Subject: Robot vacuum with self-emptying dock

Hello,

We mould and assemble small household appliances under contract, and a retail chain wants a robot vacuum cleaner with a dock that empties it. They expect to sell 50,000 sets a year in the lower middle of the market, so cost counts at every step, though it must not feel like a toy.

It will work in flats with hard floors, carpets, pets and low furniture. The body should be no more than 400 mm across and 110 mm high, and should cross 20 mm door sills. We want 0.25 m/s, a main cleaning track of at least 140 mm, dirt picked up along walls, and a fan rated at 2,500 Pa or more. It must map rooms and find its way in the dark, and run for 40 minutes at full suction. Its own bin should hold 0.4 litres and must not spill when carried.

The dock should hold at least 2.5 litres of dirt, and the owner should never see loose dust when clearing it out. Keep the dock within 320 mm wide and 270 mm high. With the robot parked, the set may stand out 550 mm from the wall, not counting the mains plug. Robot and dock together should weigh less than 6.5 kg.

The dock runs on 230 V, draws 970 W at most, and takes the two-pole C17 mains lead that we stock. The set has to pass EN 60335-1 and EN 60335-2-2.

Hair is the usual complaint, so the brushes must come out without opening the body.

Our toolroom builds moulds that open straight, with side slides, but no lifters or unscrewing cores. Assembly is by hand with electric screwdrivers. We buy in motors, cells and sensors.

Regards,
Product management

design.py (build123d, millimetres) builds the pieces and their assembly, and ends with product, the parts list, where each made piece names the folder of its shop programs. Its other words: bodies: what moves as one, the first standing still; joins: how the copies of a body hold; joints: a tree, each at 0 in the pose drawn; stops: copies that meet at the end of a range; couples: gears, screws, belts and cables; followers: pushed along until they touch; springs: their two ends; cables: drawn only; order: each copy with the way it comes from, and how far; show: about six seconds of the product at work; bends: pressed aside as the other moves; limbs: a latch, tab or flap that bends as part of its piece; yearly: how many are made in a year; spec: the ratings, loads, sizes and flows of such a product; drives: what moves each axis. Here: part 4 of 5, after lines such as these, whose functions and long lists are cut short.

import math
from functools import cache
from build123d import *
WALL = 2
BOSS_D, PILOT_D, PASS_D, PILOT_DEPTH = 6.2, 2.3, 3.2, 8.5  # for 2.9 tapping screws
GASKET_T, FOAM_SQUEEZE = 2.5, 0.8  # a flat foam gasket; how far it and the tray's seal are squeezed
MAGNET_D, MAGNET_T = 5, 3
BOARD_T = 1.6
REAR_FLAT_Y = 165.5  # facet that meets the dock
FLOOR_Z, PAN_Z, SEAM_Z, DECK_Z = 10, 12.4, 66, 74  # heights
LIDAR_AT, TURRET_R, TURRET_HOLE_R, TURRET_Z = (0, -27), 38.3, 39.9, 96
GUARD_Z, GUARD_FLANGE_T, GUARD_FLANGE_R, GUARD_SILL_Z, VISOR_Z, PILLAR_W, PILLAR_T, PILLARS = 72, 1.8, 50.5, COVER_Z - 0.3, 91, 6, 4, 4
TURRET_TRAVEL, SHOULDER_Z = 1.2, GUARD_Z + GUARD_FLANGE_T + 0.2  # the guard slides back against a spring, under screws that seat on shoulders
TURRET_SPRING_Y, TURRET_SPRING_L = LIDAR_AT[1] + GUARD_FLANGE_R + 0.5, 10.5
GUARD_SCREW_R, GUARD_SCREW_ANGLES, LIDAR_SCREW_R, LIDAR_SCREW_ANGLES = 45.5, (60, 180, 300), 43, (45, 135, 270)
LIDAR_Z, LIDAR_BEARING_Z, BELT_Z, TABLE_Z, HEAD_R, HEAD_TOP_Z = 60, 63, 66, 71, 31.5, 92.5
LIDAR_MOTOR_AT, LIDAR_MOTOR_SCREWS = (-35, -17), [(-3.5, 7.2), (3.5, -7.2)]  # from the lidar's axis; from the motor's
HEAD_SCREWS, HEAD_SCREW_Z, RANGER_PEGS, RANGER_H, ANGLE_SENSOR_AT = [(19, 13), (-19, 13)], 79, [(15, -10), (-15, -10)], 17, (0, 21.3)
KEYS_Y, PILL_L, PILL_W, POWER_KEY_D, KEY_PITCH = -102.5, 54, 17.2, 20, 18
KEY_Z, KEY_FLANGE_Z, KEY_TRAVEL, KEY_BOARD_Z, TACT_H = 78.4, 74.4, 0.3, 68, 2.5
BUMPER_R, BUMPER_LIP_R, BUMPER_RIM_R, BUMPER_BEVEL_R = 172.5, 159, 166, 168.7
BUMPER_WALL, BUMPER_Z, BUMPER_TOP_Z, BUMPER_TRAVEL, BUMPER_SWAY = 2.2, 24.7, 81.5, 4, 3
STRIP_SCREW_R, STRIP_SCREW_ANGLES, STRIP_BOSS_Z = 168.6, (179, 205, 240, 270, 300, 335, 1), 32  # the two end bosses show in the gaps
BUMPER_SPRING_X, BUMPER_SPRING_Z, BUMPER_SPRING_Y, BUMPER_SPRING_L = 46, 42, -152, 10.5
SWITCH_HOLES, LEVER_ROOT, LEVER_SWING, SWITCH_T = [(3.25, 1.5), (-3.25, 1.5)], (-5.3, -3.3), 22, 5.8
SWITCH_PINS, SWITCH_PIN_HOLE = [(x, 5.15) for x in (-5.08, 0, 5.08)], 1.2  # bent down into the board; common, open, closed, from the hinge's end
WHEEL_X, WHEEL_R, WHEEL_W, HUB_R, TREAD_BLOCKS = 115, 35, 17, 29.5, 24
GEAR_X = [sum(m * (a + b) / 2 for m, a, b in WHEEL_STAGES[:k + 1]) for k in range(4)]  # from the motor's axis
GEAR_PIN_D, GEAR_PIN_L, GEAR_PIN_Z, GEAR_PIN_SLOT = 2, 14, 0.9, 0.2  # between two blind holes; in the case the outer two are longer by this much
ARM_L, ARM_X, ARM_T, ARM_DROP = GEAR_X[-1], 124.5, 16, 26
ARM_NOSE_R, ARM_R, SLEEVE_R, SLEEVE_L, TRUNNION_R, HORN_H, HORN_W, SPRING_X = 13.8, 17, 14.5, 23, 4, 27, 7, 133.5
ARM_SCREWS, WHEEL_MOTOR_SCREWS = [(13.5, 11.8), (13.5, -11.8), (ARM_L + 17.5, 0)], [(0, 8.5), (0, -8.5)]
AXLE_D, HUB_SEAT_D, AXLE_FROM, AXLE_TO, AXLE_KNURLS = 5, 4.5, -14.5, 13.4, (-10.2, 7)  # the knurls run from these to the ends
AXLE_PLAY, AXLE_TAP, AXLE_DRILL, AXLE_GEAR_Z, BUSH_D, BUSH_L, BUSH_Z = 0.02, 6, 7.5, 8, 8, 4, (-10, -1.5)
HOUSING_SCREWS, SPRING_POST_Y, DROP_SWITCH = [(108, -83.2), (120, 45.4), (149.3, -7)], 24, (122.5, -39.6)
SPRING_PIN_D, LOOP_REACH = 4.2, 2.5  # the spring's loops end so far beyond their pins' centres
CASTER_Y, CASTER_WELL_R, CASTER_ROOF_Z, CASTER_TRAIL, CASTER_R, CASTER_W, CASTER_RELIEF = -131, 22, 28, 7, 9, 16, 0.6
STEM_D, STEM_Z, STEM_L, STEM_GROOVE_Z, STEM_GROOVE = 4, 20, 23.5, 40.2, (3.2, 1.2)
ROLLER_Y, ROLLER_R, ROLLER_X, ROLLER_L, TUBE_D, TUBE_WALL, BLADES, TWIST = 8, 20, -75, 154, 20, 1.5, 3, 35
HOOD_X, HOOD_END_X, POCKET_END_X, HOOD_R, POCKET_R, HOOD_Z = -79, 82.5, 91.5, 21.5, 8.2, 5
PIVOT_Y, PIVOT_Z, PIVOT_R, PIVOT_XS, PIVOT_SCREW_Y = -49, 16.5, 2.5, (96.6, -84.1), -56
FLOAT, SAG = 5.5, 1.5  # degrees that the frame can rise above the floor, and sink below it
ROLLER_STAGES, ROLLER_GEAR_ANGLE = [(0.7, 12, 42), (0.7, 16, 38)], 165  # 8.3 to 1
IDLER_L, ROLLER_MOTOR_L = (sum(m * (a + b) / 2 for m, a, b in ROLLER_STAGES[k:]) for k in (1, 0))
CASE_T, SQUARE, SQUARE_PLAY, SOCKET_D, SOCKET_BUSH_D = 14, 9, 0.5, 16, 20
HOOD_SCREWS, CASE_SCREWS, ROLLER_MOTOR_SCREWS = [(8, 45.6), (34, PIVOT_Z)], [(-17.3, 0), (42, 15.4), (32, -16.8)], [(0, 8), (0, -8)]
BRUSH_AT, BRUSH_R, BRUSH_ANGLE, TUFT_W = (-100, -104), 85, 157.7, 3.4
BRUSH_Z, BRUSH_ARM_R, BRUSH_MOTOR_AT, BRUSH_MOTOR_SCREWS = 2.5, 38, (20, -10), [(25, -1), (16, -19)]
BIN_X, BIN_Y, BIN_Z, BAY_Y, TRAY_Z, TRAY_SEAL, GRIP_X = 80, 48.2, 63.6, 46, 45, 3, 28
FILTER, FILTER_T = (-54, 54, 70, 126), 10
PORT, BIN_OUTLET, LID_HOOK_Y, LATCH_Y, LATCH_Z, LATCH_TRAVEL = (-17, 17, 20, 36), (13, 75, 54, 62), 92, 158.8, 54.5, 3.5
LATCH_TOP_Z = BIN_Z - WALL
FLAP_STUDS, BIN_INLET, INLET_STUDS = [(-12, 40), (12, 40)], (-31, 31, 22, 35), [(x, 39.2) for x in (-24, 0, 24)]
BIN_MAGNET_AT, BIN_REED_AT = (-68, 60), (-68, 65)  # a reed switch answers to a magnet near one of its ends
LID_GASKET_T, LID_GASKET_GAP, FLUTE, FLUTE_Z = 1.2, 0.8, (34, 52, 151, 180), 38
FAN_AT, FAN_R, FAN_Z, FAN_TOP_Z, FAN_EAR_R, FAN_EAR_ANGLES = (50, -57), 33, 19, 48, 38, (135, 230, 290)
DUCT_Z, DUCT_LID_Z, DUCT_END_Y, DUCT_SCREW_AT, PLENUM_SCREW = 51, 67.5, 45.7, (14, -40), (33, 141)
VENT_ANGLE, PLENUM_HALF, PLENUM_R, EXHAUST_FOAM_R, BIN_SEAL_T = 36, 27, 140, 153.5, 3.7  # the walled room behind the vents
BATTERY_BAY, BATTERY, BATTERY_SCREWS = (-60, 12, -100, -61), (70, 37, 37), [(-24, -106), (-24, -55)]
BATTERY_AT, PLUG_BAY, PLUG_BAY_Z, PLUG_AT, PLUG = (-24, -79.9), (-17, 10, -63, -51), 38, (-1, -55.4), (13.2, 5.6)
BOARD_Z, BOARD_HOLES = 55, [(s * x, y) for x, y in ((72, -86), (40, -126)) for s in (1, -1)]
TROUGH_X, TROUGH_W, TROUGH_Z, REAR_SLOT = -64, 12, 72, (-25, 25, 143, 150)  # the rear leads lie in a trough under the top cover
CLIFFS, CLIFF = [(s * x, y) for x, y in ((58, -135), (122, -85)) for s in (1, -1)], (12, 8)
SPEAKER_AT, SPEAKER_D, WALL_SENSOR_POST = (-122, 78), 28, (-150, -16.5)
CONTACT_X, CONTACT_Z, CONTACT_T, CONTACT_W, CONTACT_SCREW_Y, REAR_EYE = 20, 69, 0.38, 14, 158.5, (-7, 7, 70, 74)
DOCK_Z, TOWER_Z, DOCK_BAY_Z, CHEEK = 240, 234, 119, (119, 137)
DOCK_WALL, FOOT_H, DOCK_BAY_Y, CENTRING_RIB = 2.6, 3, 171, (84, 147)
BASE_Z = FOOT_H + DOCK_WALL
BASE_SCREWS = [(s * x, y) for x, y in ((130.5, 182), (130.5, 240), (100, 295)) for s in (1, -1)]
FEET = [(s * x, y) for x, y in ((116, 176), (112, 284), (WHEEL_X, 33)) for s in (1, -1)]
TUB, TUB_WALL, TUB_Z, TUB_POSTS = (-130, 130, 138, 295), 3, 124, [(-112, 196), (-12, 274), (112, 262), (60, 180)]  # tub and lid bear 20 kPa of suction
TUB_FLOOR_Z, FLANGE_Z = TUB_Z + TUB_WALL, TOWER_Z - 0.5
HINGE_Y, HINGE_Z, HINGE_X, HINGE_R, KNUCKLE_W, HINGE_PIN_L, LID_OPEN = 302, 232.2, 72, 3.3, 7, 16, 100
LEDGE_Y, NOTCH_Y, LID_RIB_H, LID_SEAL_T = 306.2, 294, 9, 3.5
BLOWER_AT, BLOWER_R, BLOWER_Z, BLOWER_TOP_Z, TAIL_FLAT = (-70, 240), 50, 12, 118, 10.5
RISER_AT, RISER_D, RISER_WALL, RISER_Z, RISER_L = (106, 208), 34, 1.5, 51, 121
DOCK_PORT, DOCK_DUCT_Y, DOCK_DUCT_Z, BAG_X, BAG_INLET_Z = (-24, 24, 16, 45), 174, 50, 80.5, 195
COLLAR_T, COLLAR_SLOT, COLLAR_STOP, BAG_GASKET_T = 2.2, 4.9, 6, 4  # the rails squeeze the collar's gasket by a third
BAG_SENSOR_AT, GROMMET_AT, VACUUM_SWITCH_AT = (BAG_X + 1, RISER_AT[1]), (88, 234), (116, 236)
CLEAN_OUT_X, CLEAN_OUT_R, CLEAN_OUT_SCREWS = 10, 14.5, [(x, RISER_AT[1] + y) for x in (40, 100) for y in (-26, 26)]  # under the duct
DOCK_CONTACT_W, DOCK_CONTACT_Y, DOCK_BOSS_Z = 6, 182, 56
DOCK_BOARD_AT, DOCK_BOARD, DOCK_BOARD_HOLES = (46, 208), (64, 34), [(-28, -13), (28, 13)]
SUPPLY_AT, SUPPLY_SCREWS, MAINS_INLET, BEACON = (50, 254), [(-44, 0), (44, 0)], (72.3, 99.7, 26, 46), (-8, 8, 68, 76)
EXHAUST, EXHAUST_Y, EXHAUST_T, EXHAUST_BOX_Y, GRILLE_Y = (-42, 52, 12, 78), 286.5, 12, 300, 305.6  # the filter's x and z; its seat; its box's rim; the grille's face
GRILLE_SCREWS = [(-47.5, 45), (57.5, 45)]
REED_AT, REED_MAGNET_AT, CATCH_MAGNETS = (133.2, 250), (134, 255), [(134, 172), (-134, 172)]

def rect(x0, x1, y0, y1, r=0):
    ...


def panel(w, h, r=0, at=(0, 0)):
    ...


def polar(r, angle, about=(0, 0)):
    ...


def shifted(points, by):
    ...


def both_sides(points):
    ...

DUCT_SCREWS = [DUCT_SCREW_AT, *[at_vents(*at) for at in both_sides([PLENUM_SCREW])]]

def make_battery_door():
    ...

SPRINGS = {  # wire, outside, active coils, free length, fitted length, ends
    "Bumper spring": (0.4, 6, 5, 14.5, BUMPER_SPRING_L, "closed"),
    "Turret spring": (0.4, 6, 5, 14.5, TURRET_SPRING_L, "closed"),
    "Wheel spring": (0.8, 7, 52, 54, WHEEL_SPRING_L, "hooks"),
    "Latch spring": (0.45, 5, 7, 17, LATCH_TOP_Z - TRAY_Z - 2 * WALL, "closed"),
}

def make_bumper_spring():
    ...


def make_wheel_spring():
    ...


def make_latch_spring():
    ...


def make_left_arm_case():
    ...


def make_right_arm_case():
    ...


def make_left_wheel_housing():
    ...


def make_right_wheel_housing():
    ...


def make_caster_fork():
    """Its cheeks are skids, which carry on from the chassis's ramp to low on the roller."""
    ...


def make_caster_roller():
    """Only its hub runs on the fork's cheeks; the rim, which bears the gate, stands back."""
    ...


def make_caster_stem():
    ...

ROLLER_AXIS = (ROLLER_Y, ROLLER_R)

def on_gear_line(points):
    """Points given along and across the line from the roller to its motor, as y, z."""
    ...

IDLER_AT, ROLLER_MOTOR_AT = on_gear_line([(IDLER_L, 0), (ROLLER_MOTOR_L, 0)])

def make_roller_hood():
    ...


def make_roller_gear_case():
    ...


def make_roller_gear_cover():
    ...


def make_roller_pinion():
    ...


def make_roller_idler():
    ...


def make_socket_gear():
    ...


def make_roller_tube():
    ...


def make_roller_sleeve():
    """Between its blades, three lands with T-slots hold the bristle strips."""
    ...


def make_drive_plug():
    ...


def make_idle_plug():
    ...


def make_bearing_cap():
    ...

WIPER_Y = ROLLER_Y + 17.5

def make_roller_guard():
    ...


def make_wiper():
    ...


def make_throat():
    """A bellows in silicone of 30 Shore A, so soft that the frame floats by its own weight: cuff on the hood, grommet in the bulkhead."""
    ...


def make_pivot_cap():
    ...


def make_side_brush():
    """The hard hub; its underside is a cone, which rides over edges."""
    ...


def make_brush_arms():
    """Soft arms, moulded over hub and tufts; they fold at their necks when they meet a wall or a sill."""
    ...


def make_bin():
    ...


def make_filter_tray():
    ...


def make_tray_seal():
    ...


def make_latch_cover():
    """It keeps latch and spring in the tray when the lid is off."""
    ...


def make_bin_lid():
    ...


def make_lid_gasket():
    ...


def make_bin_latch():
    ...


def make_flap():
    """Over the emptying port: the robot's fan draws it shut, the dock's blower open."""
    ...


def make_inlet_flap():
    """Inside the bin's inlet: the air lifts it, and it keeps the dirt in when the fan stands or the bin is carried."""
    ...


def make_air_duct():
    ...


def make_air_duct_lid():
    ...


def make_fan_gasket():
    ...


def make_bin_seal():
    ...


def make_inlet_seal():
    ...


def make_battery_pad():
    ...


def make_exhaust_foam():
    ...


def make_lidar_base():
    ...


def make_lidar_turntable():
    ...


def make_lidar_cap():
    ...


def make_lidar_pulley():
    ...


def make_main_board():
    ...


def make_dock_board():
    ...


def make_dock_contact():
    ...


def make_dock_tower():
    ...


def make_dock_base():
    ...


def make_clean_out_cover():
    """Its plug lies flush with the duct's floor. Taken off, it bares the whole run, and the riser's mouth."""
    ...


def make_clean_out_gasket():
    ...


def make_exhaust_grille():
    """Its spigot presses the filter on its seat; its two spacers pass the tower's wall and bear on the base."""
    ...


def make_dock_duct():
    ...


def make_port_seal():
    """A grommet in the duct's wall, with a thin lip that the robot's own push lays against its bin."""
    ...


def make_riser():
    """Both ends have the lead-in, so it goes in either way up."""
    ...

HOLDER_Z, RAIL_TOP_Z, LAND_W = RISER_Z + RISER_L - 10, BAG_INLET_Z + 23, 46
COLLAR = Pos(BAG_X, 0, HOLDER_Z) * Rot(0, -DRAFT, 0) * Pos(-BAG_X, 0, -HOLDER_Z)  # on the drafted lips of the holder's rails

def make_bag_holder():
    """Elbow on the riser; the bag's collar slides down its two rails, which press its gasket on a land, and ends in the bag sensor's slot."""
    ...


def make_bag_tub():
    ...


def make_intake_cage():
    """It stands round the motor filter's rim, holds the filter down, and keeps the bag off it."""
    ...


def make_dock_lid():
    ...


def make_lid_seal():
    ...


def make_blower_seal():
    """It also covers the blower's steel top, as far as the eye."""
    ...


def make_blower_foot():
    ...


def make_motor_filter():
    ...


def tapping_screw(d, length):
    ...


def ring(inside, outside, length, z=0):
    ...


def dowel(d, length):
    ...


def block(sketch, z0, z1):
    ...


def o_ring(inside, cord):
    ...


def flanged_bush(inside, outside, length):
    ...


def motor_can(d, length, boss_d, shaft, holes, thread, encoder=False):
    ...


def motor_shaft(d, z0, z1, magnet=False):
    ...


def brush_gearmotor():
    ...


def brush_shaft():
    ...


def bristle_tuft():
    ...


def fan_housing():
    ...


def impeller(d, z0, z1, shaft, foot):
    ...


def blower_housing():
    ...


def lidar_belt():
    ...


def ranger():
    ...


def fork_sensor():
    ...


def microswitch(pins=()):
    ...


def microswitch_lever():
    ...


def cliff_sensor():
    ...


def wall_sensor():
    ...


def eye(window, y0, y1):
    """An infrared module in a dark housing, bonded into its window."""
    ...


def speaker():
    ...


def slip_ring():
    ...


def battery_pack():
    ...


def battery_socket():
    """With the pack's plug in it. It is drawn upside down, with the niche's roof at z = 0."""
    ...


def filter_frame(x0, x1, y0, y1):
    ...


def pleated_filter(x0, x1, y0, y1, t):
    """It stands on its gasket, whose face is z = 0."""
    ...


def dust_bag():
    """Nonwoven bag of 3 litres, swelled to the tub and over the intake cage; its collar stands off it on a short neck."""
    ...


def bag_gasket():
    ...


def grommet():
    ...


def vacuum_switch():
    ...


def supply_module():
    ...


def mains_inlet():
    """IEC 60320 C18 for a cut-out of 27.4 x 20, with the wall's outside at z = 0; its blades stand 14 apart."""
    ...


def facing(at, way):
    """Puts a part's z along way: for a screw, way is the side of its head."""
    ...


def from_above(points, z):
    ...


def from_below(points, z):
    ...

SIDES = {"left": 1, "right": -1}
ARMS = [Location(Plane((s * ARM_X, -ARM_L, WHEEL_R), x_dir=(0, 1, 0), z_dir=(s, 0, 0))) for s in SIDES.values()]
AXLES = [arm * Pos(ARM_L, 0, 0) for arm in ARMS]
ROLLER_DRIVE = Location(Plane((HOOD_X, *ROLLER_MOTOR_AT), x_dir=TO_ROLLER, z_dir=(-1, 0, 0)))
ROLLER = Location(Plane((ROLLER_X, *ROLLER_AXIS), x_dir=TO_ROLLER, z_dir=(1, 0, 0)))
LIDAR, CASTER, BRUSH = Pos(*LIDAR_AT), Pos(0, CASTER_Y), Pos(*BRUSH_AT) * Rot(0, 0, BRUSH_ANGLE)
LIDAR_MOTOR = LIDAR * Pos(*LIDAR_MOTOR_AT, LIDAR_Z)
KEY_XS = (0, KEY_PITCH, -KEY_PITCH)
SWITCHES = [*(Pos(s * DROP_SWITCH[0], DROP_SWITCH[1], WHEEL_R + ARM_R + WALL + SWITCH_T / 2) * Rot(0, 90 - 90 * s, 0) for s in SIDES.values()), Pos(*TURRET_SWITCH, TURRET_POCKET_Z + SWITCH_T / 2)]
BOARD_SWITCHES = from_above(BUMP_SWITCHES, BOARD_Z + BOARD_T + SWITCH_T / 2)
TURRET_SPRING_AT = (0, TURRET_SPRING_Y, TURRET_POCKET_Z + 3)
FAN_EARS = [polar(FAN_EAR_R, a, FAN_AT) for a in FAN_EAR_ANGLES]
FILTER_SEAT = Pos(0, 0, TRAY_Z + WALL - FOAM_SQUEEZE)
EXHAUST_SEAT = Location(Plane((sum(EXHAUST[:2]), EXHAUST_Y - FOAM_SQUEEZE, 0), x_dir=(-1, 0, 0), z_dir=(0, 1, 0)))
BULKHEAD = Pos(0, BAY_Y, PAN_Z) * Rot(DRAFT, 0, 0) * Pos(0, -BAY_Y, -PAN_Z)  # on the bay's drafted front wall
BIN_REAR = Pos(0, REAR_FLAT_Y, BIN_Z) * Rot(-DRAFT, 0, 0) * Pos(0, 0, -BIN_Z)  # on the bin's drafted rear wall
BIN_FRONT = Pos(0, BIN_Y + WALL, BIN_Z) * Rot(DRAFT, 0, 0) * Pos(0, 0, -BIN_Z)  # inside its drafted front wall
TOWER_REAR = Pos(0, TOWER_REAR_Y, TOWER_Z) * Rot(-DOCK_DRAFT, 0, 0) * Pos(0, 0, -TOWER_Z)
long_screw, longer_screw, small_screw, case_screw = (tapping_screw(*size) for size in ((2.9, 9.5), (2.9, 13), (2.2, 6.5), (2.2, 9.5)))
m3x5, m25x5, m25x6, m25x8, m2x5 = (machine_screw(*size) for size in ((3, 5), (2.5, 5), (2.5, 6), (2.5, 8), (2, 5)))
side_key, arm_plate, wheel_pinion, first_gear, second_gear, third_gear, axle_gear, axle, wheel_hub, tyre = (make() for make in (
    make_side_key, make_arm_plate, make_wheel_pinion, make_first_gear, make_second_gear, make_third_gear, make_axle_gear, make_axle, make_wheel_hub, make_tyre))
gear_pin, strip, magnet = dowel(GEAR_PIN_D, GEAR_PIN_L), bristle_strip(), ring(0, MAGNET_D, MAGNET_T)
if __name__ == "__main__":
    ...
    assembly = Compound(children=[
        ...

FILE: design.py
        *[facing((s * BUMPER_SPRING_X, BUMPER_SPRING_Y, BUMPER_SPRING_Z), (0, -1, 0)) * make_bumper_spring() for s in SIDES.values()],  # Bumper spring
        make_left_wheel_housing(),  # Left wheel housing-1
        make_right_wheel_housing(),  # Right wheel housing-1
        *[at * long_screw for at in from_above(both_sides(HOUSING_SCREWS), WHEEL_R + WALL)],  # Housing screw
        *[Location(Plane((s * SPRING_X, -ARM_L - LOOP_REACH, WHEEL_R + HORN_H), x_dir=(0, 0, 1), z_dir=(0, 1, 0))) * make_wheel_spring() for s in SIDES.values()],  # Wheel spring
        *[at * microswitch() for at in SWITCHES],  # Microswitch
        *[at * microswitch_lever() for at in SWITCHES],  # Switch lever
        *[Pos((at * Pos(*SWITCH_HOLES[1])).position) * Pos(0, 0, SWITCH_T / 2) * tapping_screw(1.9, 9.5) for at in SWITCHES],  # Switch screw
        *[at * microswitch(SWITCH_PINS) for at in BOARD_SWITCHES],  # Bumper switch
        *[at * microswitch_lever() for at in BOARD_SWITCHES],  # Bumper switch lever
        *[arm * arm_plate for arm in ARMS],  # Arm plate
        ARMS[0] * make_left_arm_case(),  # Left arm case-1
        ARMS[1] * make_right_arm_case(),  # Right arm case-1
        *[arm * at * case_screw for arm in ARMS for at in from_below(ARM_SCREWS, 0)],  # Arm screw
        *[arm * motor_can(24.4, 31, 6.4, 2, WHEEL_MOTOR_SCREWS, 3, encoder=True) for arm in ARMS],  # Wheel motor
        *[arm * motor_shaft(2, -37, 7, magnet=True) for arm in ARMS],  # Wheel rotor
        *[arm * at * m3x5 for arm in ARMS for at in from_above(WHEEL_MOTOR_SCREWS, WALL)],  # Wheel motor screw
        *[arm * wheel_pinion for arm in ARMS],  # Wheel pinion
        *[arm * Pos(x, 0, GEAR_PIN_Z) * gear_pin for arm in ARMS for x in GEAR_X[:3]],  # Gear pin
        *[arm * Pos(GEAR_X[0], 0) * first_gear for arm in ARMS],  # First gear
        *[arm * Pos(GEAR_X[1], 0) * second_gear for arm in ARMS],  # Second gear
        *[arm * Pos(GEAR_X[2], 0) * third_gear for arm in ARMS],  # Third gear
        *[at * axle_gear for at in AXLES],  # Axle gear
        *[at * axle for at in AXLES],  # Axle
        *[at * Pos(0, 0, z) * ring(AXLE_D + 0.03, BUSH_D, BUSH_L) for at in AXLES for z in BUSH_Z],  # Axle bush
        *[at * wheel_hub for at in AXLES],  # Wheel hub
        *[at * tyre for at in AXLES],  # Tyre
        *[at * Pos(0, 0, AXLE_FROM - 1.4) * Rot(180, 0, 0) * m25x6 for at in AXLES],  # Wheel screw
        CASTER * make_caster_fork(),  # Caster fork-1
        CASTER * Pos(0, 0, STEM_Z) * make_caster_stem(),  # Caster stem-1
        CASTER * Pos(0, 0, STEM_GROOVE_Z + 0.42) * o_ring(STEM_GROOVE[0], 0.8),  # Caster ring-1
        CASTER * facing((0, CASTER_TRAIL, CASTER_R), (1, 0, 0)) * make_caster_roller(),  # Caster roller-1
        CASTER * facing((-11, CASTER_TRAIL, CASTER_R), (1, 0, 0)) * dowel(2, 22),  # Caster pin-1
        make_roller_hood(),  # Roller hood-1
        make_roller_gear_case(),  # Roller gear case-1
        *[facing((HOOD_X - WALL, *at), (-1, 0, 0)) * long_screw for at in HOOD_SCREWS],  # Hood screw
        make_roller_gear_cover(),  # Roller gear cover-1
        *[facing((HOOD_X - CASE_T - WALL, *at), (-1, 0, 0)) * case_screw for at in on_gear_line(CASE_SCREWS)],  # Gear cover screw
        ROLLER_DRIVE * motor_can(27.7, 38, 10, 2.3, ROLLER_MOTOR_SCREWS, 2.5),  # Roller motor-1
        ROLLER_DRIVE * motor_shaft(2.3, -39, 13.4),  # Roller rotor-1
        *[ROLLER_DRIVE * at * m25x5 for at in from_above(ROLLER_MOTOR_SCREWS, WALL)],  # Roller motor screw
        ROLLER_DRIVE * make_roller_pinion(),  # Roller pinion-1
        ROLLER_DRIVE * Pos(ROLLER_MOTOR_L - IDLER_L, 0, GEAR_PIN_Z) * gear_pin,  # Idler pin-1
        ROLLER_DRIVE * Pos(ROLLER_MOTOR_L - IDLER_L, 0) * make_roller_idler(),  # Roller idler-1
        ROLLER_DRIVE * Pos(ROLLER_MOTOR_L, 0) * make_socket_gear(),  # Socket gear-1
        ROLLER_DRIVE * Pos(ROLLER_MOTOR_L, 0) * flanged_bush(SOCKET_D + 0.05, SOCKET_BUSH_D, 3),  # Socket bush-1
        ROLLER * make_roller_tube(),  # Roller tube-1
        ROLLER * make_roller_sleeve(),  # Roller sleeve-1
        *[ROLLER * Rot(0, 0, (k + 0.5) * 360 / BLADES) * strip for k in range(BLADES)],  # Bristle strip
        ROLLER * make_drive_plug(),  # Drive plug-1
        ROLLER * Pos(0, 0, ROLLER_L) * Rot(180, 0, 0) * make_idle_plug(),  # Idle plug-1
        ROLLER * Pos(0, 0, ROLLER_L - 6) * dowel(3, 16),  # Roller pin-1
        ROLLER * ring(3, 7.8, 2.6, ROLLER_L + WALL),  # Felt washer-1
        ROLLER * ring(3, 4.6, 4, HOOD_END_X + 2.5 - ROLLER_X),  # Roller bearing inner-1
        ROLLER * ring(4.7, 8, 4, HOOD_END_X + 2.5 - ROLLER_X),  # Roller bearing outer-1
        make_bearing_cap(),  # Bearing cap-1
        make_roller_guard(),  # Roller guard-1
        Pos(0, WIPER_Y) * Rot(90, 0, 0) * make_wiper(),  # Wiper-1
        BULKHEAD * make_throat(),  # Throat-1
        BIN_FRONT * Pos(0, -WALL) * Rot(90, 0, 0) * make_inlet_seal(),  # Inlet seal-1
        *[Pos(x, PIVOT_Y, PIVOT_Z) * make_pivot_cap() for x in PIVOT_XS],  # Pivot cap
        *[Pos(x, PIVOT_SCREW_Y, PIVOT_Z + WALL) * small_screw for x in PIVOT_XS],  # Pivot screw
        Pos(*BRUSH_AT) * brush_gearmotor(),  # Brush gearmotor-1
        BRUSH * brush_shaft(),  # Brush shaft-1
        *[at * m25x8 for at in from_below(shifted(BRUSH_MOTOR_SCREWS, BRUSH_AT), FLOOR_Z)],  # Gearmotor screw
        BRUSH * make_side_brush(),  # Side brush-1
        BRUSH * make_brush_arms(),  # Brush arms-1
        *[BRUSH * Rot(0, 0, a) * bristle_tuft() for a in (0, 120, 240)],  # Bristle tuft
        BRUSH * Pos(0, 0, BRUSH_Z + 2.4) * Rot(180, 0, 0) * m25x8,  # Brush screw-1
        make_bin(),  # Bin-1
        make_filter_tray(),  # Filter tray-1
        Pos(0, 0, TRAY_Z - TRAY_SEAL) * make_tray_seal(),  # Tray seal-1
        FILTER_SEAT * pleated_filter(*FILTER, FILTER_T),  # Filter-1
        FILTER_SEAT * block(filter_frame(*FILTER), 0, GASKET_T),  # Filter gasket-1
        make_bin_lid(),  # Bin lid-1
        Pos(0, 0, BIN_Z + LID_GASKET_GAP - LID_GASKET_T) * make_lid_gasket(),  # Lid gasket-1
        make_bin_latch(),  # Bin latch-1
        make_latch_cover(),  # Latch cover-1
        Pos(*BIN_MAGNET_AT, BIN_Z - MAGNET_T) * magnet,  # Bin magnet-1
        block(panel(3.5, 16, at=BIN_REED_AT), TROUGH_Z, TROUGH_Z + 3.5),  # Bin switch-1
        Pos(0, LATCH_Y, TRAY_Z + WALL) * make_latch_spring(),  # Latch spring-1
        BIN_REAR * make_flap(),  # Flap-1
        BIN_FRONT * make_inlet_flap(),  # Inlet flap-1
        Pos(*FAN_AT) * fan_housing(),  # Fan-1
        Pos(*FAN_AT) * impeller(52, FAN_TOP_Z - 15.5, FAN_TOP_Z - 3, 3, FAN_Z - 0.8),  # Fan impeller-1
        *[at * ring(PASS_D, 7.5, 2) for at in from_above(FAN_EARS, FAN_Z + 3)],  # Fan mount
        *[at * longer_screw for at in from_above(FAN_EARS, FAN_Z + 8)],  # Fan screw
        Pos(0, 0, FAN_TOP_Z) * make_fan_gasket(),  # Fan gasket-1
        make_air_duct(),  # Air duct-1
        make_air_duct_lid(),  # Air duct lid-1
        *[at * long_screw for at in from_above(DUCT_SCREWS, DUCT_Z + WALL)],  # Duct screw
        Pos(0, DUCT_END_Y - 0.15 + BIN_SEAL_T) * Rot(90, 0, 0) * make_bin_seal(),  # Bin seal-1
        Rot(0, 0, VENT_ANGLE - 90) * Pos(0, EXHAUST_FOAM_R + 10, PAN_Z) * Rot(90, 0, 0) * make_exhaust_foam(),  # Exhaust foam-1
        LIDAR * make_lidar_base(),  # Lidar base-1
        *[LIDAR * at * small_screw for at in from_above([polar(LIDAR_SCREW_R, a) for a in LIDAR_SCREW_ANGLES], LIDAR_Z + WALL)],  # Lidar screw
        LIDAR * Pos(0, 0, LIDAR_BEARING_Z) * ring(20, 23.8, 7),  # Lidar bearing inner-1
        LIDAR * Pos(0, 0, LIDAR_BEARING_Z) * ring(24.3, 32, 7),  # Lidar bearing outer-1
        LIDAR * slip_ring(),  # Slip ring-1
        LIDAR * ring(0, 5, 18, LIDAR_Z - 4),  # Slip ring rotor-1
        LIDAR * fork_sensor(),  # Angle sensor-1
        LIDAR * make_lidar_turntable(),  # Lidar turntable-1
        LIDAR * ranger(),  # Laser ranger-1
        LIDAR * make_lidar_cap(),  # Lidar cap-1
        *[LIDAR * at * small_screw for at in from_above(HEAD_SCREWS, HEAD_SCREW_Z + WALL)],  # Lidar cap screw
        LIDAR_MOTOR * motor_can(24.4, 12.3, 6.2, 2, LIDAR_MOTOR_SCREWS, 2),  # Lidar motor-1
        LIDAR_MOTOR * motor_shaft(2, -13, 8.5),  # Lidar rotor-1
        *[LIDAR_MOTOR * at * m2x5 for at in from_above(LIDAR_MOTOR_SCREWS, WALL)],  # Lidar motor screw
        LIDAR * Pos(*LIDAR_MOTOR_AT, BELT_Z) * make_lidar_pulley(),  # Lidar pulley-1
        LIDAR * lidar_belt(),  # Lidar belt-1
        Pos(0, 0, BOARD_Z) * make_main_board(),  # Main board-1
        *[at * long_screw for at in from_above(BOARD_HOLES, BOARD_Z + BOARD_T)],  # Board screw
        Pos(*BATTERY_AT, PAN_Z) * battery_pack(),  # Battery-1
        Pos(*BATTERY_AT, PAN_Z) * Pos(0, -BATTERY[1] / 2, BATTERY[2] / 2) * Rot(90, 0, 0) * make_battery_pad(),  # Battery pad-1
        Pos(*PLUG_AT, PLUG_BAY_Z) * Rot(180, 0, 0) * battery_socket(),  # Battery socket-1
        make_battery_door(),  # Battery door-1
        *[at * small_screw for at in from_below(BATTERY_SCREWS, FLOOR_Z + 0.4)],  # Door screw
        *[Pos(*at) * cliff_sensor() for at in CLIFFS],  # Cliff sensor
        wall_sensor(),  # Wall sensor-1
        Pos(*WALL_SENSOR_POST, WHEEL_R + WALL) * long_screw,  # Wall sensor screw-1
        Pos(*SPEAKER_AT, PAN_Z) * speaker(),  # Speaker-1
        make_dock_tower(),  # Dock tower-1
        make_dock_base(),  # Dock base-1
        *[at * long_screw for at in from_below(BASE_SCREWS, FOOT_H)],  # Base screw
        *[at * ring(0, 16, FOOT_H, -FOOT_H) for at in from_above(FEET, FOOT_H)],  # Foot
        make_dock_duct(),  # Dock duct-1
        make_clean_out_cover(),  # Clean-out cover-1
        Pos(0, 0, FOOT_H + WALL) * make_clean_out_gasket(),  # Clean-out gasket-1
        *[at * small_screw for at in from_below(CLEAN_OUT_SCREWS, FOOT_H)],  # Clean-out screw
        make_port_seal(),  # Port seal-1
        Pos(*RISER_AT, RISER_Z) * make_riser(),  # Riser-1
        Pos(*RISER_AT, DOCK_DUCT_Z + 8) * o_ring(RISER_D, 2),  # Riser seal-1
        make_bag_holder(),  # Bag holder-1
        make_bag_tub(),  # Bag tub-1
        *[at * long_screw for at in from_above(TUB_POSTS, TUB_FLOOR_Z)],  # Tub screw
        dust_bag(),  # Dust bag-1
        COLLAR * Pos(BAG_X + COLLAR_T, RISER_AT[1], BAG_INLET_Z) * bag_gasket(),  # Bag gasket-1
        Pos(*BAG_SENSOR_AT, HOLDER_Z) * Rot(0, 0, 90) * Pos(0, -ANGLE_SENSOR_AT[1], -LIDAR_Z) * fork_sensor(),  # Bag sensor-1
        Pos(*GROMMET_AT, TUB_Z) * grommet(),  # Grommet-1
        Pos(*VACUUM_SWITCH_AT, TUB_Z) * vacuum_switch(),  # Vacuum switch-1
        Pos(*BLOWER_AT, TUB_FLOOR_Z) * make_intake_cage(),  # Intake cage-1
        Pos(*BLOWER_AT, TUB_FLOOR_Z) * make_motor_filter(),  # Motor filter-1
        Pos(*BLOWER_AT) * blower_housing(),  # Blower-1
        Pos(*BLOWER_AT) * impeller(88, 100.5, BLOWER_TOP_Z - 3, 8, BLOWER_Z + 4.2),  # Blower impeller-1
        Pos(*BLOWER_AT) * make_blower_seal(),  # Blower seal-1
        Pos(*BLOWER_AT) * make_blower_foot(),  # Blower foot-1
        EXHAUST_SEAT * pleated_filter(*EXHAUST, EXHAUST_T),  # Exhaust filter-1
        EXHAUST_SEAT * block(filter_frame(*EXHAUST), 0, GASKET_T),  # Exhaust gasket-1
        make_exhaust_grille(),  # Exhaust grille-1
        *[facing((x, GRILLE_Y, z), (0, 1, 0)) * longer_screw for x, z in GRILLE_SCREWS],  # Grille screw
        Pos(*SUPPLY_AT, BASE_Z + 8) * supply_module(),  # Supply module-1
        *[at * long_screw for at in from_above(shifted(SUPPLY_SCREWS, SUPPLY_AT), BASE_Z + 8 + WALL)],  # Supply screw
        TOWER_REAR * Pos(sum(MAINS_INLET[:2]) / 2, 0, sum(MAINS_INLET[2:]) / 2) * Rot(-90, 0, 0) * mains_inlet(),  # Mains inlet-1
        Pos(*DOCK_BOARD_AT, DOCK_BOSS_Z) * make_dock_board(),  # Dock board-1
        *[at * small_screw for at in from_above(shifted(DOCK_BOARD_HOLES, DOCK_BOARD_AT), DOCK_BOSS_Z + BOARD_T)],  # Dock board screw
        *[Pos(x, 0) * make_dock_contact() for x in (CONTACT_X, -CONTACT_X)],  # Dock contact
        *[at * small_screw for at in from_above(both_sides([(CONTACT_X, DOCK_CONTACT_Y)]), DOCK_BOSS_Z + CONTACT_T)],  # Dock contact screw
        eye(rect(*BEACON, 1), DOCK_BAY_Y - 0.8, DOCK_BAY_Y + 9),  # Beacon-1
        block(panel(3.5, 16, at=REED_AT), FLANGE_Z - TUB_WALL - 3.5, FLANGE_Z - TUB_WALL),  # Lid switch-1
        make_dock_lid(),  # Dock lid-1
        Pos(0, 0, DOCK_Z - DOCK_WALL - LID_SEAL_T) * make_lid_seal(),  # Lid seal-1
        *[at * magnet for at in from_above([*CATCH_MAGNETS, REED_MAGNET_AT], FLANGE_Z + 0.2)],  # Lid magnet
        *[at * magnet for at in from_above(CATCH_MAGNETS, FLANGE_Z - MAGNET_T)],  # Tub magnet
        *[facing((s * (HINGE_X - HINGE_PIN_L / 2), HINGE_Y, HINGE_Z), (s, 0, 0)) * dowel(3, HINGE_PIN_L) for s in SIDES.values()],  # Hinge pin
    ])


# The product

GREY, DARK, BLACK, WHITE, SMOKE = "#4e4e4e plastic", "#333333 plastic", "black plastic", "white plastic", "clear"
MADE = {  # material, finish
    ("PC-ABS", GREY): ["Top cover", "Turret guard", "Bumper"],
    ("ABS", GREY): ["Chassis", "Upper shell", "Battery door", "Bin lid"],
    ("ABS V0", GREY): ["Dock tower", "Dock lid", "Exhaust grille"],
    ("ABS V0", DARK): ["Dock base", "Dock duct", "Clean-out cover", "Bag tub", "Bag holder", "Intake cage"],
    ("ABS", DARK): ["Bottom cover", "Bumper strip", "Left wheel housing", "Right wheel housing", "Wheel hub", "Roller hood", "Roller gear case", "Roller guard",
                    "Roller tube", "Drive plug", "Idle plug", "Filter tray", "Latch cover"],
    ("ABS", BLACK): ["Air duct", "Air duct lid", "Lidar base", "Lidar turntable", "Lidar cap"],
    ("ABS", SMOKE): ["Bin"],  # a clear MABS grade
    ("PC", "#b8b8b8 plastic"): ["Power key", "Side key"],
    ("PC", "#141014 plastic"): ["Bumper window"],
    ("PA6-GF30", BLACK): ["Arm plate", "Left arm case", "Right arm case"],
    ("PA6", "#e8e0c8 plastic"): ["First gear", "Third gear", "Roller idler"],
    ("PA6", DARK): ["Side brush", "Caster roller"],
    ("acetal (POM)", WHITE): ["Wheel pinion", "Second gear", "Axle gear", "Roller pinion", "Socket gear", "Pivot cap", "Lidar pulley"],
    ("acetal (POM)", DARK): ["Caster fork", "Roller gear cover", "Bearing cap", "Bin latch"],
    ("PVC", DARK): ["Riser"],
    ("TPE", "black rubber"): ["Tyre", "Brush arms"],
    ("rubber NR", "#d8622a rubber"): ["Roller sleeve"],
    ("rubber EPDM", "black rubber"): ["Wiper", "Blower seal", "Blower foot"],
    ("silicone", "#707070 rubber"): ["Flap", "Inlet flap", "Throat", "Port seal"],
    ("foam", "black foam"): ["Fan gasket", "Inlet seal", "Bin seal", "Tray seal", "Lid gasket", "Battery pad", "Exhaust foam", "Lid seal", "Clean-out gasket", "Motor filter"],
    ("stainless steel 303", "stainless steel"): ["Axle"],
    ("stainless steel 304", "stainless steel"): ["Caster stem"],
    ("spring steel", "steel"): list(SPRINGS),
    ("phosphor bronze", "gold"): ["Charge contact", "Dock contact"],
    ("FR4", "green"): ["Main board", "Key board", "Dock board"],
}

STANDARD = {
    "TAPPING 2.9x9.5": ["Shell screw", "Housing screw", "Hood screw", "Duct screw", "Board screw", "Wall sensor screw", "Base screw", "Tub screw", "Supply screw"],
    "TAPPING 2.9x13": ["Fan screw", "Grille screw"],
    "TAPPING 2.2x9.5": ["Arm screw", "Gear cover screw"],
    "TAPPING 2.2x6.5": ["Bottom screw", "Lidar screw", "Key board screw", "Strip screw", "Pivot screw", "Lidar cap screw", "Door screw", "Dock board screw",
                        "Contact screw", "Dock contact screw", "Clean-out screw"],
    "TAPPING 1.9x9.5": ["Switch screw"],
    # The machine screws are ordered with a locking patch
    "ISO7045 M3x5": ["Wheel motor screw"], "ISO7045 M2.5x5": ["Roller motor screw"], "ISO7045 M2x5": ["Lidar motor screw"],
    "ISO7045 M2.5x6": ["Wheel screw"], "ISO7045 M2.5x8": ["Gearmotor screw", "Brush screw"],
    "ISO2338 2x14": ["Gear pin", "Idler pin"], "ORING 34x2": ["Riser seal"],
    "BEARING 6804": ["Lidar bearing inner", "Lidar bearing outer"], "FOOT 16x3": ["Foot"], "MAGNET 5x3": ["Lid magnet", "Tub magnet", "Bin magnet"],
}
UNITS = {  # what is ordered: its pieces, each with material, finish and grams
    "DC motor RS-370, 14.4 V 5 W, 4800 rpm, knurled shaft, with magnetic encoder": {"Wheel motor": ("steel", "zinc steel", 58), "Wheel rotor": ("steel", "steel", 3.5)},
    "DC motor RS-385, 14.4 V 12 W, 10000 rpm, knurled shaft": {"Roller motor": ("steel", "zinc steel", 82), "Roller rotor": ("steel", "steel", 1.7)},
    "DC motor RF-300, 5 V 0.5 W, 1800 rpm, knurled shaft": {"Lidar motor": ("steel", "zinc steel", 21), "Lidar rotor": ("steel", "steel", 0.5)},
    "DC gear motor for the side brush, 14.4 V 2 W, 50:1, 150 rpm": {"Brush gearmotor": ("ABS", BLACK, 68), "Brush shaft": ("acetal (POM)", WHITE, 2)},
    "brushless motor with blower fan, 14.4 V 25 W, 18000 rpm, 3000 Pa": {"Fan": ("PBT-GF30", BLACK, 105), "Fan impeller": ("PBT-GF30", WHITE, 35)},
    "vacuum blower motor, 230 V 950 W, double insulated, with thermal cut-out and thermal fuse": {"Blower": ("steel", "zinc steel", 950), "Blower impeller": ("steel", "aluminium", 110)},
    "capsule slip ring 12.5 mm, 4 ways, 2 A": {"Slip ring": ("ABS", BLACK, 4), "Slip ring rotor": ("ABS", BLACK, 1)},
    "ball bearing 693, 3 x 8 x 4": {"Roller bearing inner": ("steel", "steel", 0.3), "Roller bearing outer": ("steel", "steel", 0.6)},
    "microswitch with hinge lever, 12.8 x 5.8 x 6.5, 30 V 0.1 A": {"Microswitch": ("PBT-GF30", BLACK, 0.5), "Switch lever": ("stainless spring steel 301", "steel", 0.1)},
    "microswitch with hinge lever and right-angle pins, 12.8 x 5.8 x 6.5, 30 V 0.1 A": {"Bumper switch": ("PBT-GF30", BLACK, 0.6), "Bumper switch lever": ("stainless spring steel 301", "steel", 0.1)},
    "tact switch 5.2 x 5.2 x 2.5, 1.6 N": {"Tact switch": ("PBT-GF30", "steel", 0.1), "Tact button": ("PBT-GF30", BLACK, 0.02)},
    "lithium-ion battery pack 4S1P 18650, 14.4 V 3200 mAh, with protection board and thermistor": {"Battery": ("PVC", "#1c5fd0 plastic", 210)},
    "laser triangulation range sensor, 5 V 1 W, class 1, serial": {"Laser ranger": ("ABS", BLACK, 22)},
    "slotted optical sensor, 3.3 V": {"Angle sensor": ("PC", BLACK, 0.3)},
    "slotted optical sensor, 5 V": {"Bag sensor": ("PC", BLACK, 0.3)},
    "vacuum switch, 12 kPa, 30 V 0.1 A": {"Vacuum switch": ("PBT-GF30", BLACK, 3)},
    "infrared cliff sensor, 3.3 V, snap-in": {"Cliff sensor": ("PC", BLACK, 3)},
    "infrared wall sensor, 3.3 V": {"Wall sensor": ("PC", BLACK, 4)},
    "twin infrared receiver with sender, 3.3 V 38 kHz": {"Rear eye": ("PC", BLACK, 1)},
    "twin infrared homing beacon with receiver, 5 V 0.2 W": {"Beacon": ("PC", BLACK, 2)},
    "reed switch, 30 V 0.1 A": {"Lid switch": ("ABS", BLACK, 0.5)},
    "flat reed switch, 30 V 0.1 A": {"Bin switch": ("ABS", BLACK, 0.5)},
    "speaker 28 mm, 8 ohm 1 W": {"Speaker": ("steel", BLACK, 7)},
    "enclosed power supply, 230 V to 19 V 1 A, class II, with 6.3 A fuse and blower relay": {"Supply module": ("PC V0", BLACK, 140)},
    "mains inlet IEC 60320 C18, 250 V 10 A, snap-in": {"Mains inlet": ("PA6 V0", BLACK, 9)},
    "sintered bronze bush 5 x 8 x 4": {"Axle bush": ("sintered bronze", "bronze", 0.8)},
    "pin 2 x 22, knurled at one end": {"Caster pin": ("stainless steel 303", "stainless steel", 0.5)},
    "pin 3 x 16, knurled at one end": {"Roller pin": ("stainless steel 303", "stainless steel", 0.9)},
    "hardened pin 3 x 16, knurled at one end": {"Hinge pin": ("stainless steel 420", "stainless steel", 1.1)},
    "rubber retaining ring 3.2 x 0.8": {"Caster ring": ("rubber NBR", "black rubber", 0.01)},
    "keyed plug and snap-in socket, 3 ways at 3 mm, 5 A": {"Battery socket": ("PA6 V0", BLACK, 2)},
    "sintered bronze flanged bush 16 x 20 x 3": {"Socket bush": ("sintered bronze", "bronze", 2.4)},
    "square-cut rubber belt 1.5 x 1.5 x 180": {"Lidar belt": ("rubber", "black rubber", 0.5)},  # stretched to 192
    "rubber damping washer 3.2 x 7.5 x 2": {"Fan mount": ("rubber", "black rubber", 0.1)},
    "rubber grommet for a 6 mm hole": {"Grommet": ("rubber", "black rubber", 0.2)},
    "washer-head tapping screw 2.2 x 6.5": {"Turret screw": ("steel", "zinc steel", 0.5)},
    "felt washer 3 x 8": {"Felt washer": ("felt", "white felt", 0.03)},
    "nylon bristle tuft, 61 long": {"Bristle tuft": ("PA6", "#b4b4b4 plastic", 0.3)},
    "nylon bristle strip brush with T-foot, 154 long": {"Bristle strip": ("PA6", BLACK, 3)},
    "pleated air filter H11, 108 x 56 x 10, with foam gasket": {"Filter": ("felt", "white felt", 15.7), "Filter gasket": ("foam", "black foam", 0.3)},
    "pleated air filter G4, 94 x 66 x 12, with foam gasket": {"Exhaust filter": ("felt", "white felt", 23.7), "Exhaust gasket": ("foam", "black foam", 0.3)},
    "nonwoven filter dust bag 3 l, with collar and foam gasket": {"Dust bag": ("fabric", "white fabric", 35), "Bag gasket": ("foam", "black foam", 0.1)},
}


def tapped(points, d, pitch, z0, z1):
    return [{"male": False, "d": d, "pitch": pitch, "from": [x, y, z0], "to": [x, y, z1]} for x, y in points]


pieces = {name: {"folder": name.lower().replace(" ", "_").replace("-", "_"), "material": material, "finish": finish} for (material, finish), names in MADE.items() for name in names}
pieces |= {name: {"bought": bought} for bought, names in STANDARD.items() for name in names}
pieces |= {name: {"bought": bought, "material": material, "finish": finish, "grams": grams} for bought, parts in UNITS.items() for name, (material, finish, grams) in parts.items()}
pieces["Dock contact"]["flexible"] = True
for name, threads in {"Wheel motor": tapped(WHEEL_MOTOR_SCREWS, 3, 0.5, 0, -4.2), "Roller motor": tapped(ROLLER_MOTOR_SCREWS, 2.5, 0.45, 0, -4.2),
                      "Lidar motor": tapped(LIDAR_MOTOR_SCREWS, 2, 0.4, 0, -4.2), "Brush gearmotor": tapped(BRUSH_MOTOR_SCREWS, 2.5, 0.45, PAN_Z, PAN_Z + 7),
                      "Brush shaft": tapped([(0, 0)], 2.5, 0.45, BRUSH_Z + 3.9, BRUSH_Z + 12), "Axle": tapped([(0, 0)], 2.5, 0.45, AXLE_FROM, AXLE_FROM + AXLE_TAP)}.items():
    pieces[name]["threads"] = threads
pieces["Turret screw"]["threads"] = [{"male": True, "d": 2.2, "pitch": -0.8, "from": [0, 0, 0], "to": [0, 0, -6.5]}]

X, Y, Z, FRONT, RIGHT, BELOW = [1, 0, 0], [0, 1, 0], [0, 0, 1], [0, -1, 0], [-1, 0, 0], [0, 0, -1]


def copies(name, last, first=1):
    return [f"{name}-{k}" for k in range(first, last + 1)]


def one(*names, n=1):
    return [f"{name}-{n}" for name in names]


def put(names, way=None, travel=30):
    return {"put": [names] if isinstance(names, str) else names} | ({"from": way, "travel": travel} if way else {})


def built(name, steps, way, travel):
    return [{"group": name, "steps": steps}, put("@" + name, way, travel)]


def hinge(name, on, at, axis, **more):
    return {"name": name, "type": "hinge", "on": on, "moves": name, "at": list(at), "axis": axis, **more}


def slide(name, on, at, axis, travel, **more):
    return {"name": name, "type": "slide", "on": on, "moves": name, "at": list(at), "axis": axis, "range": [0, travel], **more}


def mesh(follows, drive, stage, between):
    return {"follows": follows, "drive": drive, "ratio": -stage[2] / stage[1], "between": between}


def lead(d, colours, *way, pins=()):
    """Cores side by side, one of each colour, through points; a body's name before a point holds for those that follow. At a socket they fan out to their pins."""
    stations, body = [], "robot"
    for item in way:
        if isinstance(item, str):
            body = item
        else:
            stations.append((body, Vector(item)))
    near = lambda k: stations[min(max(k, 0), len(stations) - 1)][1]
    frames, across = [], Vector(1, 0.01, 0.01)
    for k, (body, at) in reversed(list(enumerate(stations))):
        heading = (near(k + 1) - near(k - 1)).normalized()
        across = (across - heading * across.dot(heading)).normalized()
        frames.insert(0, (body, at, heading, across))
    aside = lambda n, k, across: Vector(pins[n], 0, 0) if pins and k >= len(frames) - 2 else across * d * (n - (len(colours) - 1) / 2)
    return [{"d": d, "finish": f"{colour} rubber",
             "through": [[body, list(at + aside(n, k, across)), list(heading)] for k, (body, at, heading, across) in enumerate(frames)]} for n, colour in enumerate(colours)]


def row(count, *numbers, pitch=2):
    """Where these pins of a socket, or all of them, lie from its middle."""
    return [pitch * (n - (count + 1) / 2) for n in numbers or range(1, count + 1)]


KEYS = {"power key": "Power key-1", "home key": "Side key-1", "spot key": "Side key-2"}
bodies = {
    "dock": ["Dock tower-1"],
    "dock lid": one("Dock lid", "Lid seal") + copies("Lid magnet", 3),
    "blower": one("Blower impeller"),
    "robot": [*one("Chassis", "Bottom cover", "Upper shell", "Top cover", "Turret spring", "Key board", "Rear eye", "Left wheel housing", "Right wheel housing", "Brush gearmotor", "Fan",
                   "Fan gasket", "Air duct", "Air duct lid", "Bin seal", "Exhaust foam", "Lidar base", "Lidar bearing inner", "Slip ring", "Angle sensor", "Lidar motor",
                   "Lidar belt", "Main board", "Battery", "Battery pad", "Battery socket", "Battery door", "Wall sensor", "Wall sensor screw", "Speaker", "Throat", "Bin switch"),
              *(copy for name, count in {"Shell screw": 8, "Bottom screw": 6, "Turret screw": 3, "Tact switch": 3, "Key board screw": 4, "Charge contact": 2, "Contact screw": 2, "Bumper spring": 2,
                                         "Housing screw": 6, "Wheel spring": 2, "Microswitch": 3, "Switch screw": 3, "Bumper switch": 2, "Pivot cap": 2, "Pivot screw": 2, "Gearmotor screw": 2,
                                         "Fan mount": 3, "Fan screw": 3, "Duct screw": 3, "Lidar screw": 3, "Lidar motor screw": 2, "Board screw": 4, "Door screw": 2,
                                         "Cliff sensor": 4}.items() for copy in copies(name, count))],
    "bumper": one("Bumper", "Bumper window", "Bumper strip") + copies("Strip screw", len(STRIP_SCREW_ANGLES)),
    "turret": one("Turret guard"),
    "caster": one("Caster fork", "Caster stem", "Caster ring", "Caster pin"),
    "caster roller": one("Caster roller"),
    "roller frame": one("Roller hood", "Roller gear case", "Roller gear cover", "Roller motor", "Idler pin", "Socket bush", "Roller bearing outer", "Bearing cap", "Roller guard", "Wiper")
    + copies("Hood screw", 2) + copies("Gear cover screw", 3) + copies("Roller motor screw", 2),
    "roller": one("Roller tube", "Roller sleeve", "Drive plug", "Idle plug", "Roller pin", "Felt washer", "Roller bearing inner", "Socket gear") + copies("Bristle strip", BLADES),
    "roller idler": one("Roller idler"),
    "roller rotor": one("Roller rotor", "Roller pinion"),
    "side brush": one("Side brush", "Brush arms", "Brush shaft", "Brush screw") + copies("Bristle tuft", 3),
    "lidar": one("Lidar turntable", "Lidar bearing outer", "Slip ring rotor", "Laser ranger", "Lidar cap") + copies("Lidar cap screw", 2),
    "lidar rotor": one("Lidar rotor", "Lidar pulley"),
    "fan": one("Fan impeller"),
    "bin": one("Bin", "Filter tray", "Tray seal", "Latch cover", "Filter", "Filter gasket", "Bin lid", "Lid gasket", "Bin magnet", "Latch spring", "Flap", "Inlet flap", "Inlet seal"),
    "bin latch": one("Bin latch"),
    **{name: [cap, f"Tact button-{n}"] for n, (name, cap) in enumerate(KEYS.items(), 1)},
}
joins = [[f"{a}-1", f"{b}-1", how] for how, pairs in {
    "snap": [("Top cover", "Upper shell"), ("Roller guard", "Roller hood"), ("Bin lid", "Bin"), ("Wiper", "Roller guard"), ("Throat", "Chassis"), ("Flap", "Bin"), ("Inlet flap", "Bin"),
             ("Battery socket", "Chassis"), ("Grommet", "Bag tub"), ("Port seal", "Dock duct"), ("Mains inlet", "Dock tower")],  # cover, guard and bin lid catch on 45 degree ramps, and can be pried off
    "weld": [("Bumper window", "Bumper"), ("Air duct lid", "Air duct"), ("Dock duct", "Dock base"), ("Latch cover", "Filter tray")],
    "glue": [("Drive plug", "Roller tube"), ("Idle plug", "Roller tube"), ("Bin seal", "Air duct"), ("Inlet seal", "Bin"), ("Fan gasket", "Air duct"), ("Exhaust foam", "Chassis"), ("Riser", "Bag tub"), ("Bag holder", "Riser"),
             ("Lid seal", "Dock lid"), ("Tray seal", "Filter tray"), ("Lid switch", "Bag tub"), ("Bin magnet", "Bin lid"), ("Bin switch", "Upper shell"), ("Felt washer", "Idle plug"),
             ("Speaker", "Chassis"), ("Slip ring", "Lidar base"), ("Slip ring rotor", "Lidar turntable"), ("Angle sensor", "Lidar base"), ("Battery pad", "Battery"),
             ("Lidar bearing inner", "Lidar base"), ("Lidar bearing outer", "Lidar turntable"), ("Rear eye", "Upper shell"), ("Beacon", "Dock tower"),
             ("Lid gasket", "Bin lid"), ("Clean-out gasket", "Clean-out cover"), ("Bag sensor", "Bag holder"), ("Vacuum switch", "Bag tub")],
    "overmould": [("Brush arms", "Side brush")],
    "rests": [("Intake cage", "Bag tub")],
    "press": [("Caster stem", "Caster fork"), ("Caster pin", "Caster fork"), ("Roller pinion", "Roller rotor"),
              ("Idler pin", "Roller gear case"), ("Socket bush", "Roller gear case"), ("Roller sleeve", "Roller tube"), ("Roller pin", "Idle plug"),
              ("Roller bearing inner", "Roller pin"), ("Roller bearing outer", "Bearing cap"), ("Lidar pulley", "Lidar rotor"),
              ("Blower foot", "Dock base"), ("Blower", "Blower foot"), ("Blower seal", "Blower"), ("Motor filter", "Bag tub")],
}.items() for a, b in pairs]
joins += [[copy, host + "-1", how] for name, count, host, how in (
    ("Tact switch", 3, "Key board", "solder"), ("Cliff sensor", 4, "Chassis", "snap"), ("Bumper switch", 2, "Main board", "solder"), ("Bristle strip", BLADES, "Roller sleeve", "glue"),
    ("Foot", len(FEET), "Dock base", "glue"), ("Lid magnet", 3, "Dock lid", "glue"), ("Tub magnet", 2, "Bag tub", "glue"), ("Hinge pin", 2, "Bag tub", "press")) for copy in copies(name, count)]
joins += [["Brush arms-1", tuft, "overmould"] for tuft in copies("Bristle tuft", 3)]
joints = [
    slide("robot", "dock", (0, 0, WHEEL_R), FRONT, 400, loose=True),  # the robot only stands at its dock; it drives off, and steers, on its two wheels
    hinge("dock lid", "dock", (0, HINGE_Y, HINGE_Z), RIGHT, range=[0, LID_OPEN], holds_by="hand"),  # two pairs of magnets hold it shut, and its weight holds it open
    hinge("blower", "dock", (*BLOWER_AT, 100), Z),
    slide("bumper", "robot", (0, -BUMPER_R, BUMPER_SPRING_Z), Y, BUMPER_TRAVEL),  # it also gives 3 mm to either side in its V slots
    slide("turret", "robot", (*LIDAR_AT, GUARD_Z), Y, TURRET_TRAVEL),
    hinge("caster", "robot", (0, CASTER_Y, CASTER_ROOF_Z + 5), Z),
    hinge("caster roller", "caster", (0, CASTER_Y + CASTER_TRAIL, CASTER_R), X),
    hinge("roller frame", "robot", (0, PIVOT_Y, PIVOT_Z), X, range=[-SAG, FLOAT], holds_by="load", lifted=True),  # roller and wiper rest on the floor
    hinge("roller", "roller frame", (0, *ROLLER_AXIS), X),
    hinge("roller idler", "roller frame", (HOOD_X - 8, *IDLER_AT), X),
    hinge("roller rotor", "roller frame", (HOOD_X, *ROLLER_MOTOR_AT), X),
    hinge("side brush", "robot", (*BRUSH_AT, PAN_Z), Z),
    hinge("lidar", "robot", (*LIDAR_AT, BELT_Z), Z),
    hinge("lidar rotor", "robot", (*shifted([LIDAR_MOTOR_AT], LIDAR_AT)[0], LIDAR_Z), Z),
    hinge("fan", "robot", (*FAN_AT, FAN_Z + 7), Z),
    slide("bin latch", "bin", (0, LATCH_Y, LATCH_Z), BELOW, LATCH_TRAVEL),
    slide("bin", "robot", (0, BIN_Y, TRAY_Z), Y, 125, comes_out=True, after={"robot": 200, "bin latch": LATCH_TRAVEL}),
    *[slide(name, "robot", (x, KEYS_Y, KEY_Z), BELOW, KEY_TRAVEL, holds_by=one("Tact switch", "Tact button", n=n)) for n, (name, x) in enumerate(zip(KEYS, KEY_XS), 1)],
]
couples = [mesh("roller idler", "roller", ROLLER_STAGES[1], one("Roller idler", "Socket gear")),
           mesh("roller rotor", "roller idler", ROLLER_STAGES[0], one("Roller pinion", "Roller idler")),
           {"follows": "lidar rotor", "drive": "lidar", "between": one("Lidar pulley", "Lidar turntable"), "belt": "Lidar belt-1"}]
drives = [{"joint": "roller", "by": one("Roller motor", "Roller rotor"), "rated": 0.06, "peak": 0.19, "speed": 7200},  # peak: at the bridge's limit
          {"joint": "side brush", "by": one("Brush gearmotor", "Brush shaft"), "rated": 0.03, "peak": 0.15, "speed": 900},
          {"joint": "lidar", "by": one("Lidar motor", "Lidar rotor"), "rated": 0.003, "peak": 0.015, "speed": 1800},
          {"joint": "fan", "by": one("Fan", "Fan impeller"), "rated": 0.01, "peak": 0.02, "speed": 108000},
          {"joint": "blower", "by": one("Blower", "Blower impeller"), "rated": 0.18, "peak": 0.5, "speed": 192000}]
stops = [{"joint": "dock lid", "at": LID_OPEN, "between": one("Dock lid", "Bag tub")},
         {"joint": "bumper", "at": BUMPER_TRAVEL, "between": one("Bumper", "Chassis")},
         {"joint": "turret", "at": TURRET_TRAVEL, "between": one("Turret guard", "Upper shell")},
         {"joint": "roller frame", "at": -SAG, "between": one("Roller hood", "Chassis")},
         {"joint": "roller frame", "at": FLOAT, "between": one("Roller hood", "Air duct")},
         {"joint": "bin latch", "at": LATCH_TRAVEL, "between": one("Bin latch", "Bin")}]
springs = [{"copy": "Latch spring-1", "from": ["bin", [0, LATCH_Y, TRAY_Z + WALL]], "to": ["bin latch", [0, LATCH_Y, LATCH_TOP_Z - WALL]]},
           {"copy": "Turret spring-1", "from": ["turret", list(TURRET_SPRING_AT)], "to": ["robot", [0, TURRET_SPRING_Y + TURRET_SPRING_L, TURRET_SPRING_AT[2]]]}]
bends = [["Throat-1", "Roller hood-1"]]  # the bellows' cuff is bonded to the hood with silicone adhesive, and moves with it
limbs = [{"name": "flap", "of": "Flap-1", "box": [[-25, -0.5, 10], [25, 3, PORT[3] + 1.5]], "at": [0, REAR_FLAT_Y + 0.45, PORT[3] + 1.5], "axis": X, "range": [0, 50]},
         {"name": "inlet flap", "of": "Inlet flap-1", "box": [[-36, -0.5, 10], [36, 3, BIN_INLET[3] + 1.4]], "at": [0, BIN_Y + WALL + 0.8, BIN_INLET[3] + 1.4], "axis": X, "range": [0, 60]}]
levers = {"turret lever": (SWITCHES[2], one("Microswitch", "Switch lever", n=3), "Turret guard-1")}  # place, switch and lever, and what presses it
wheel_steps = []
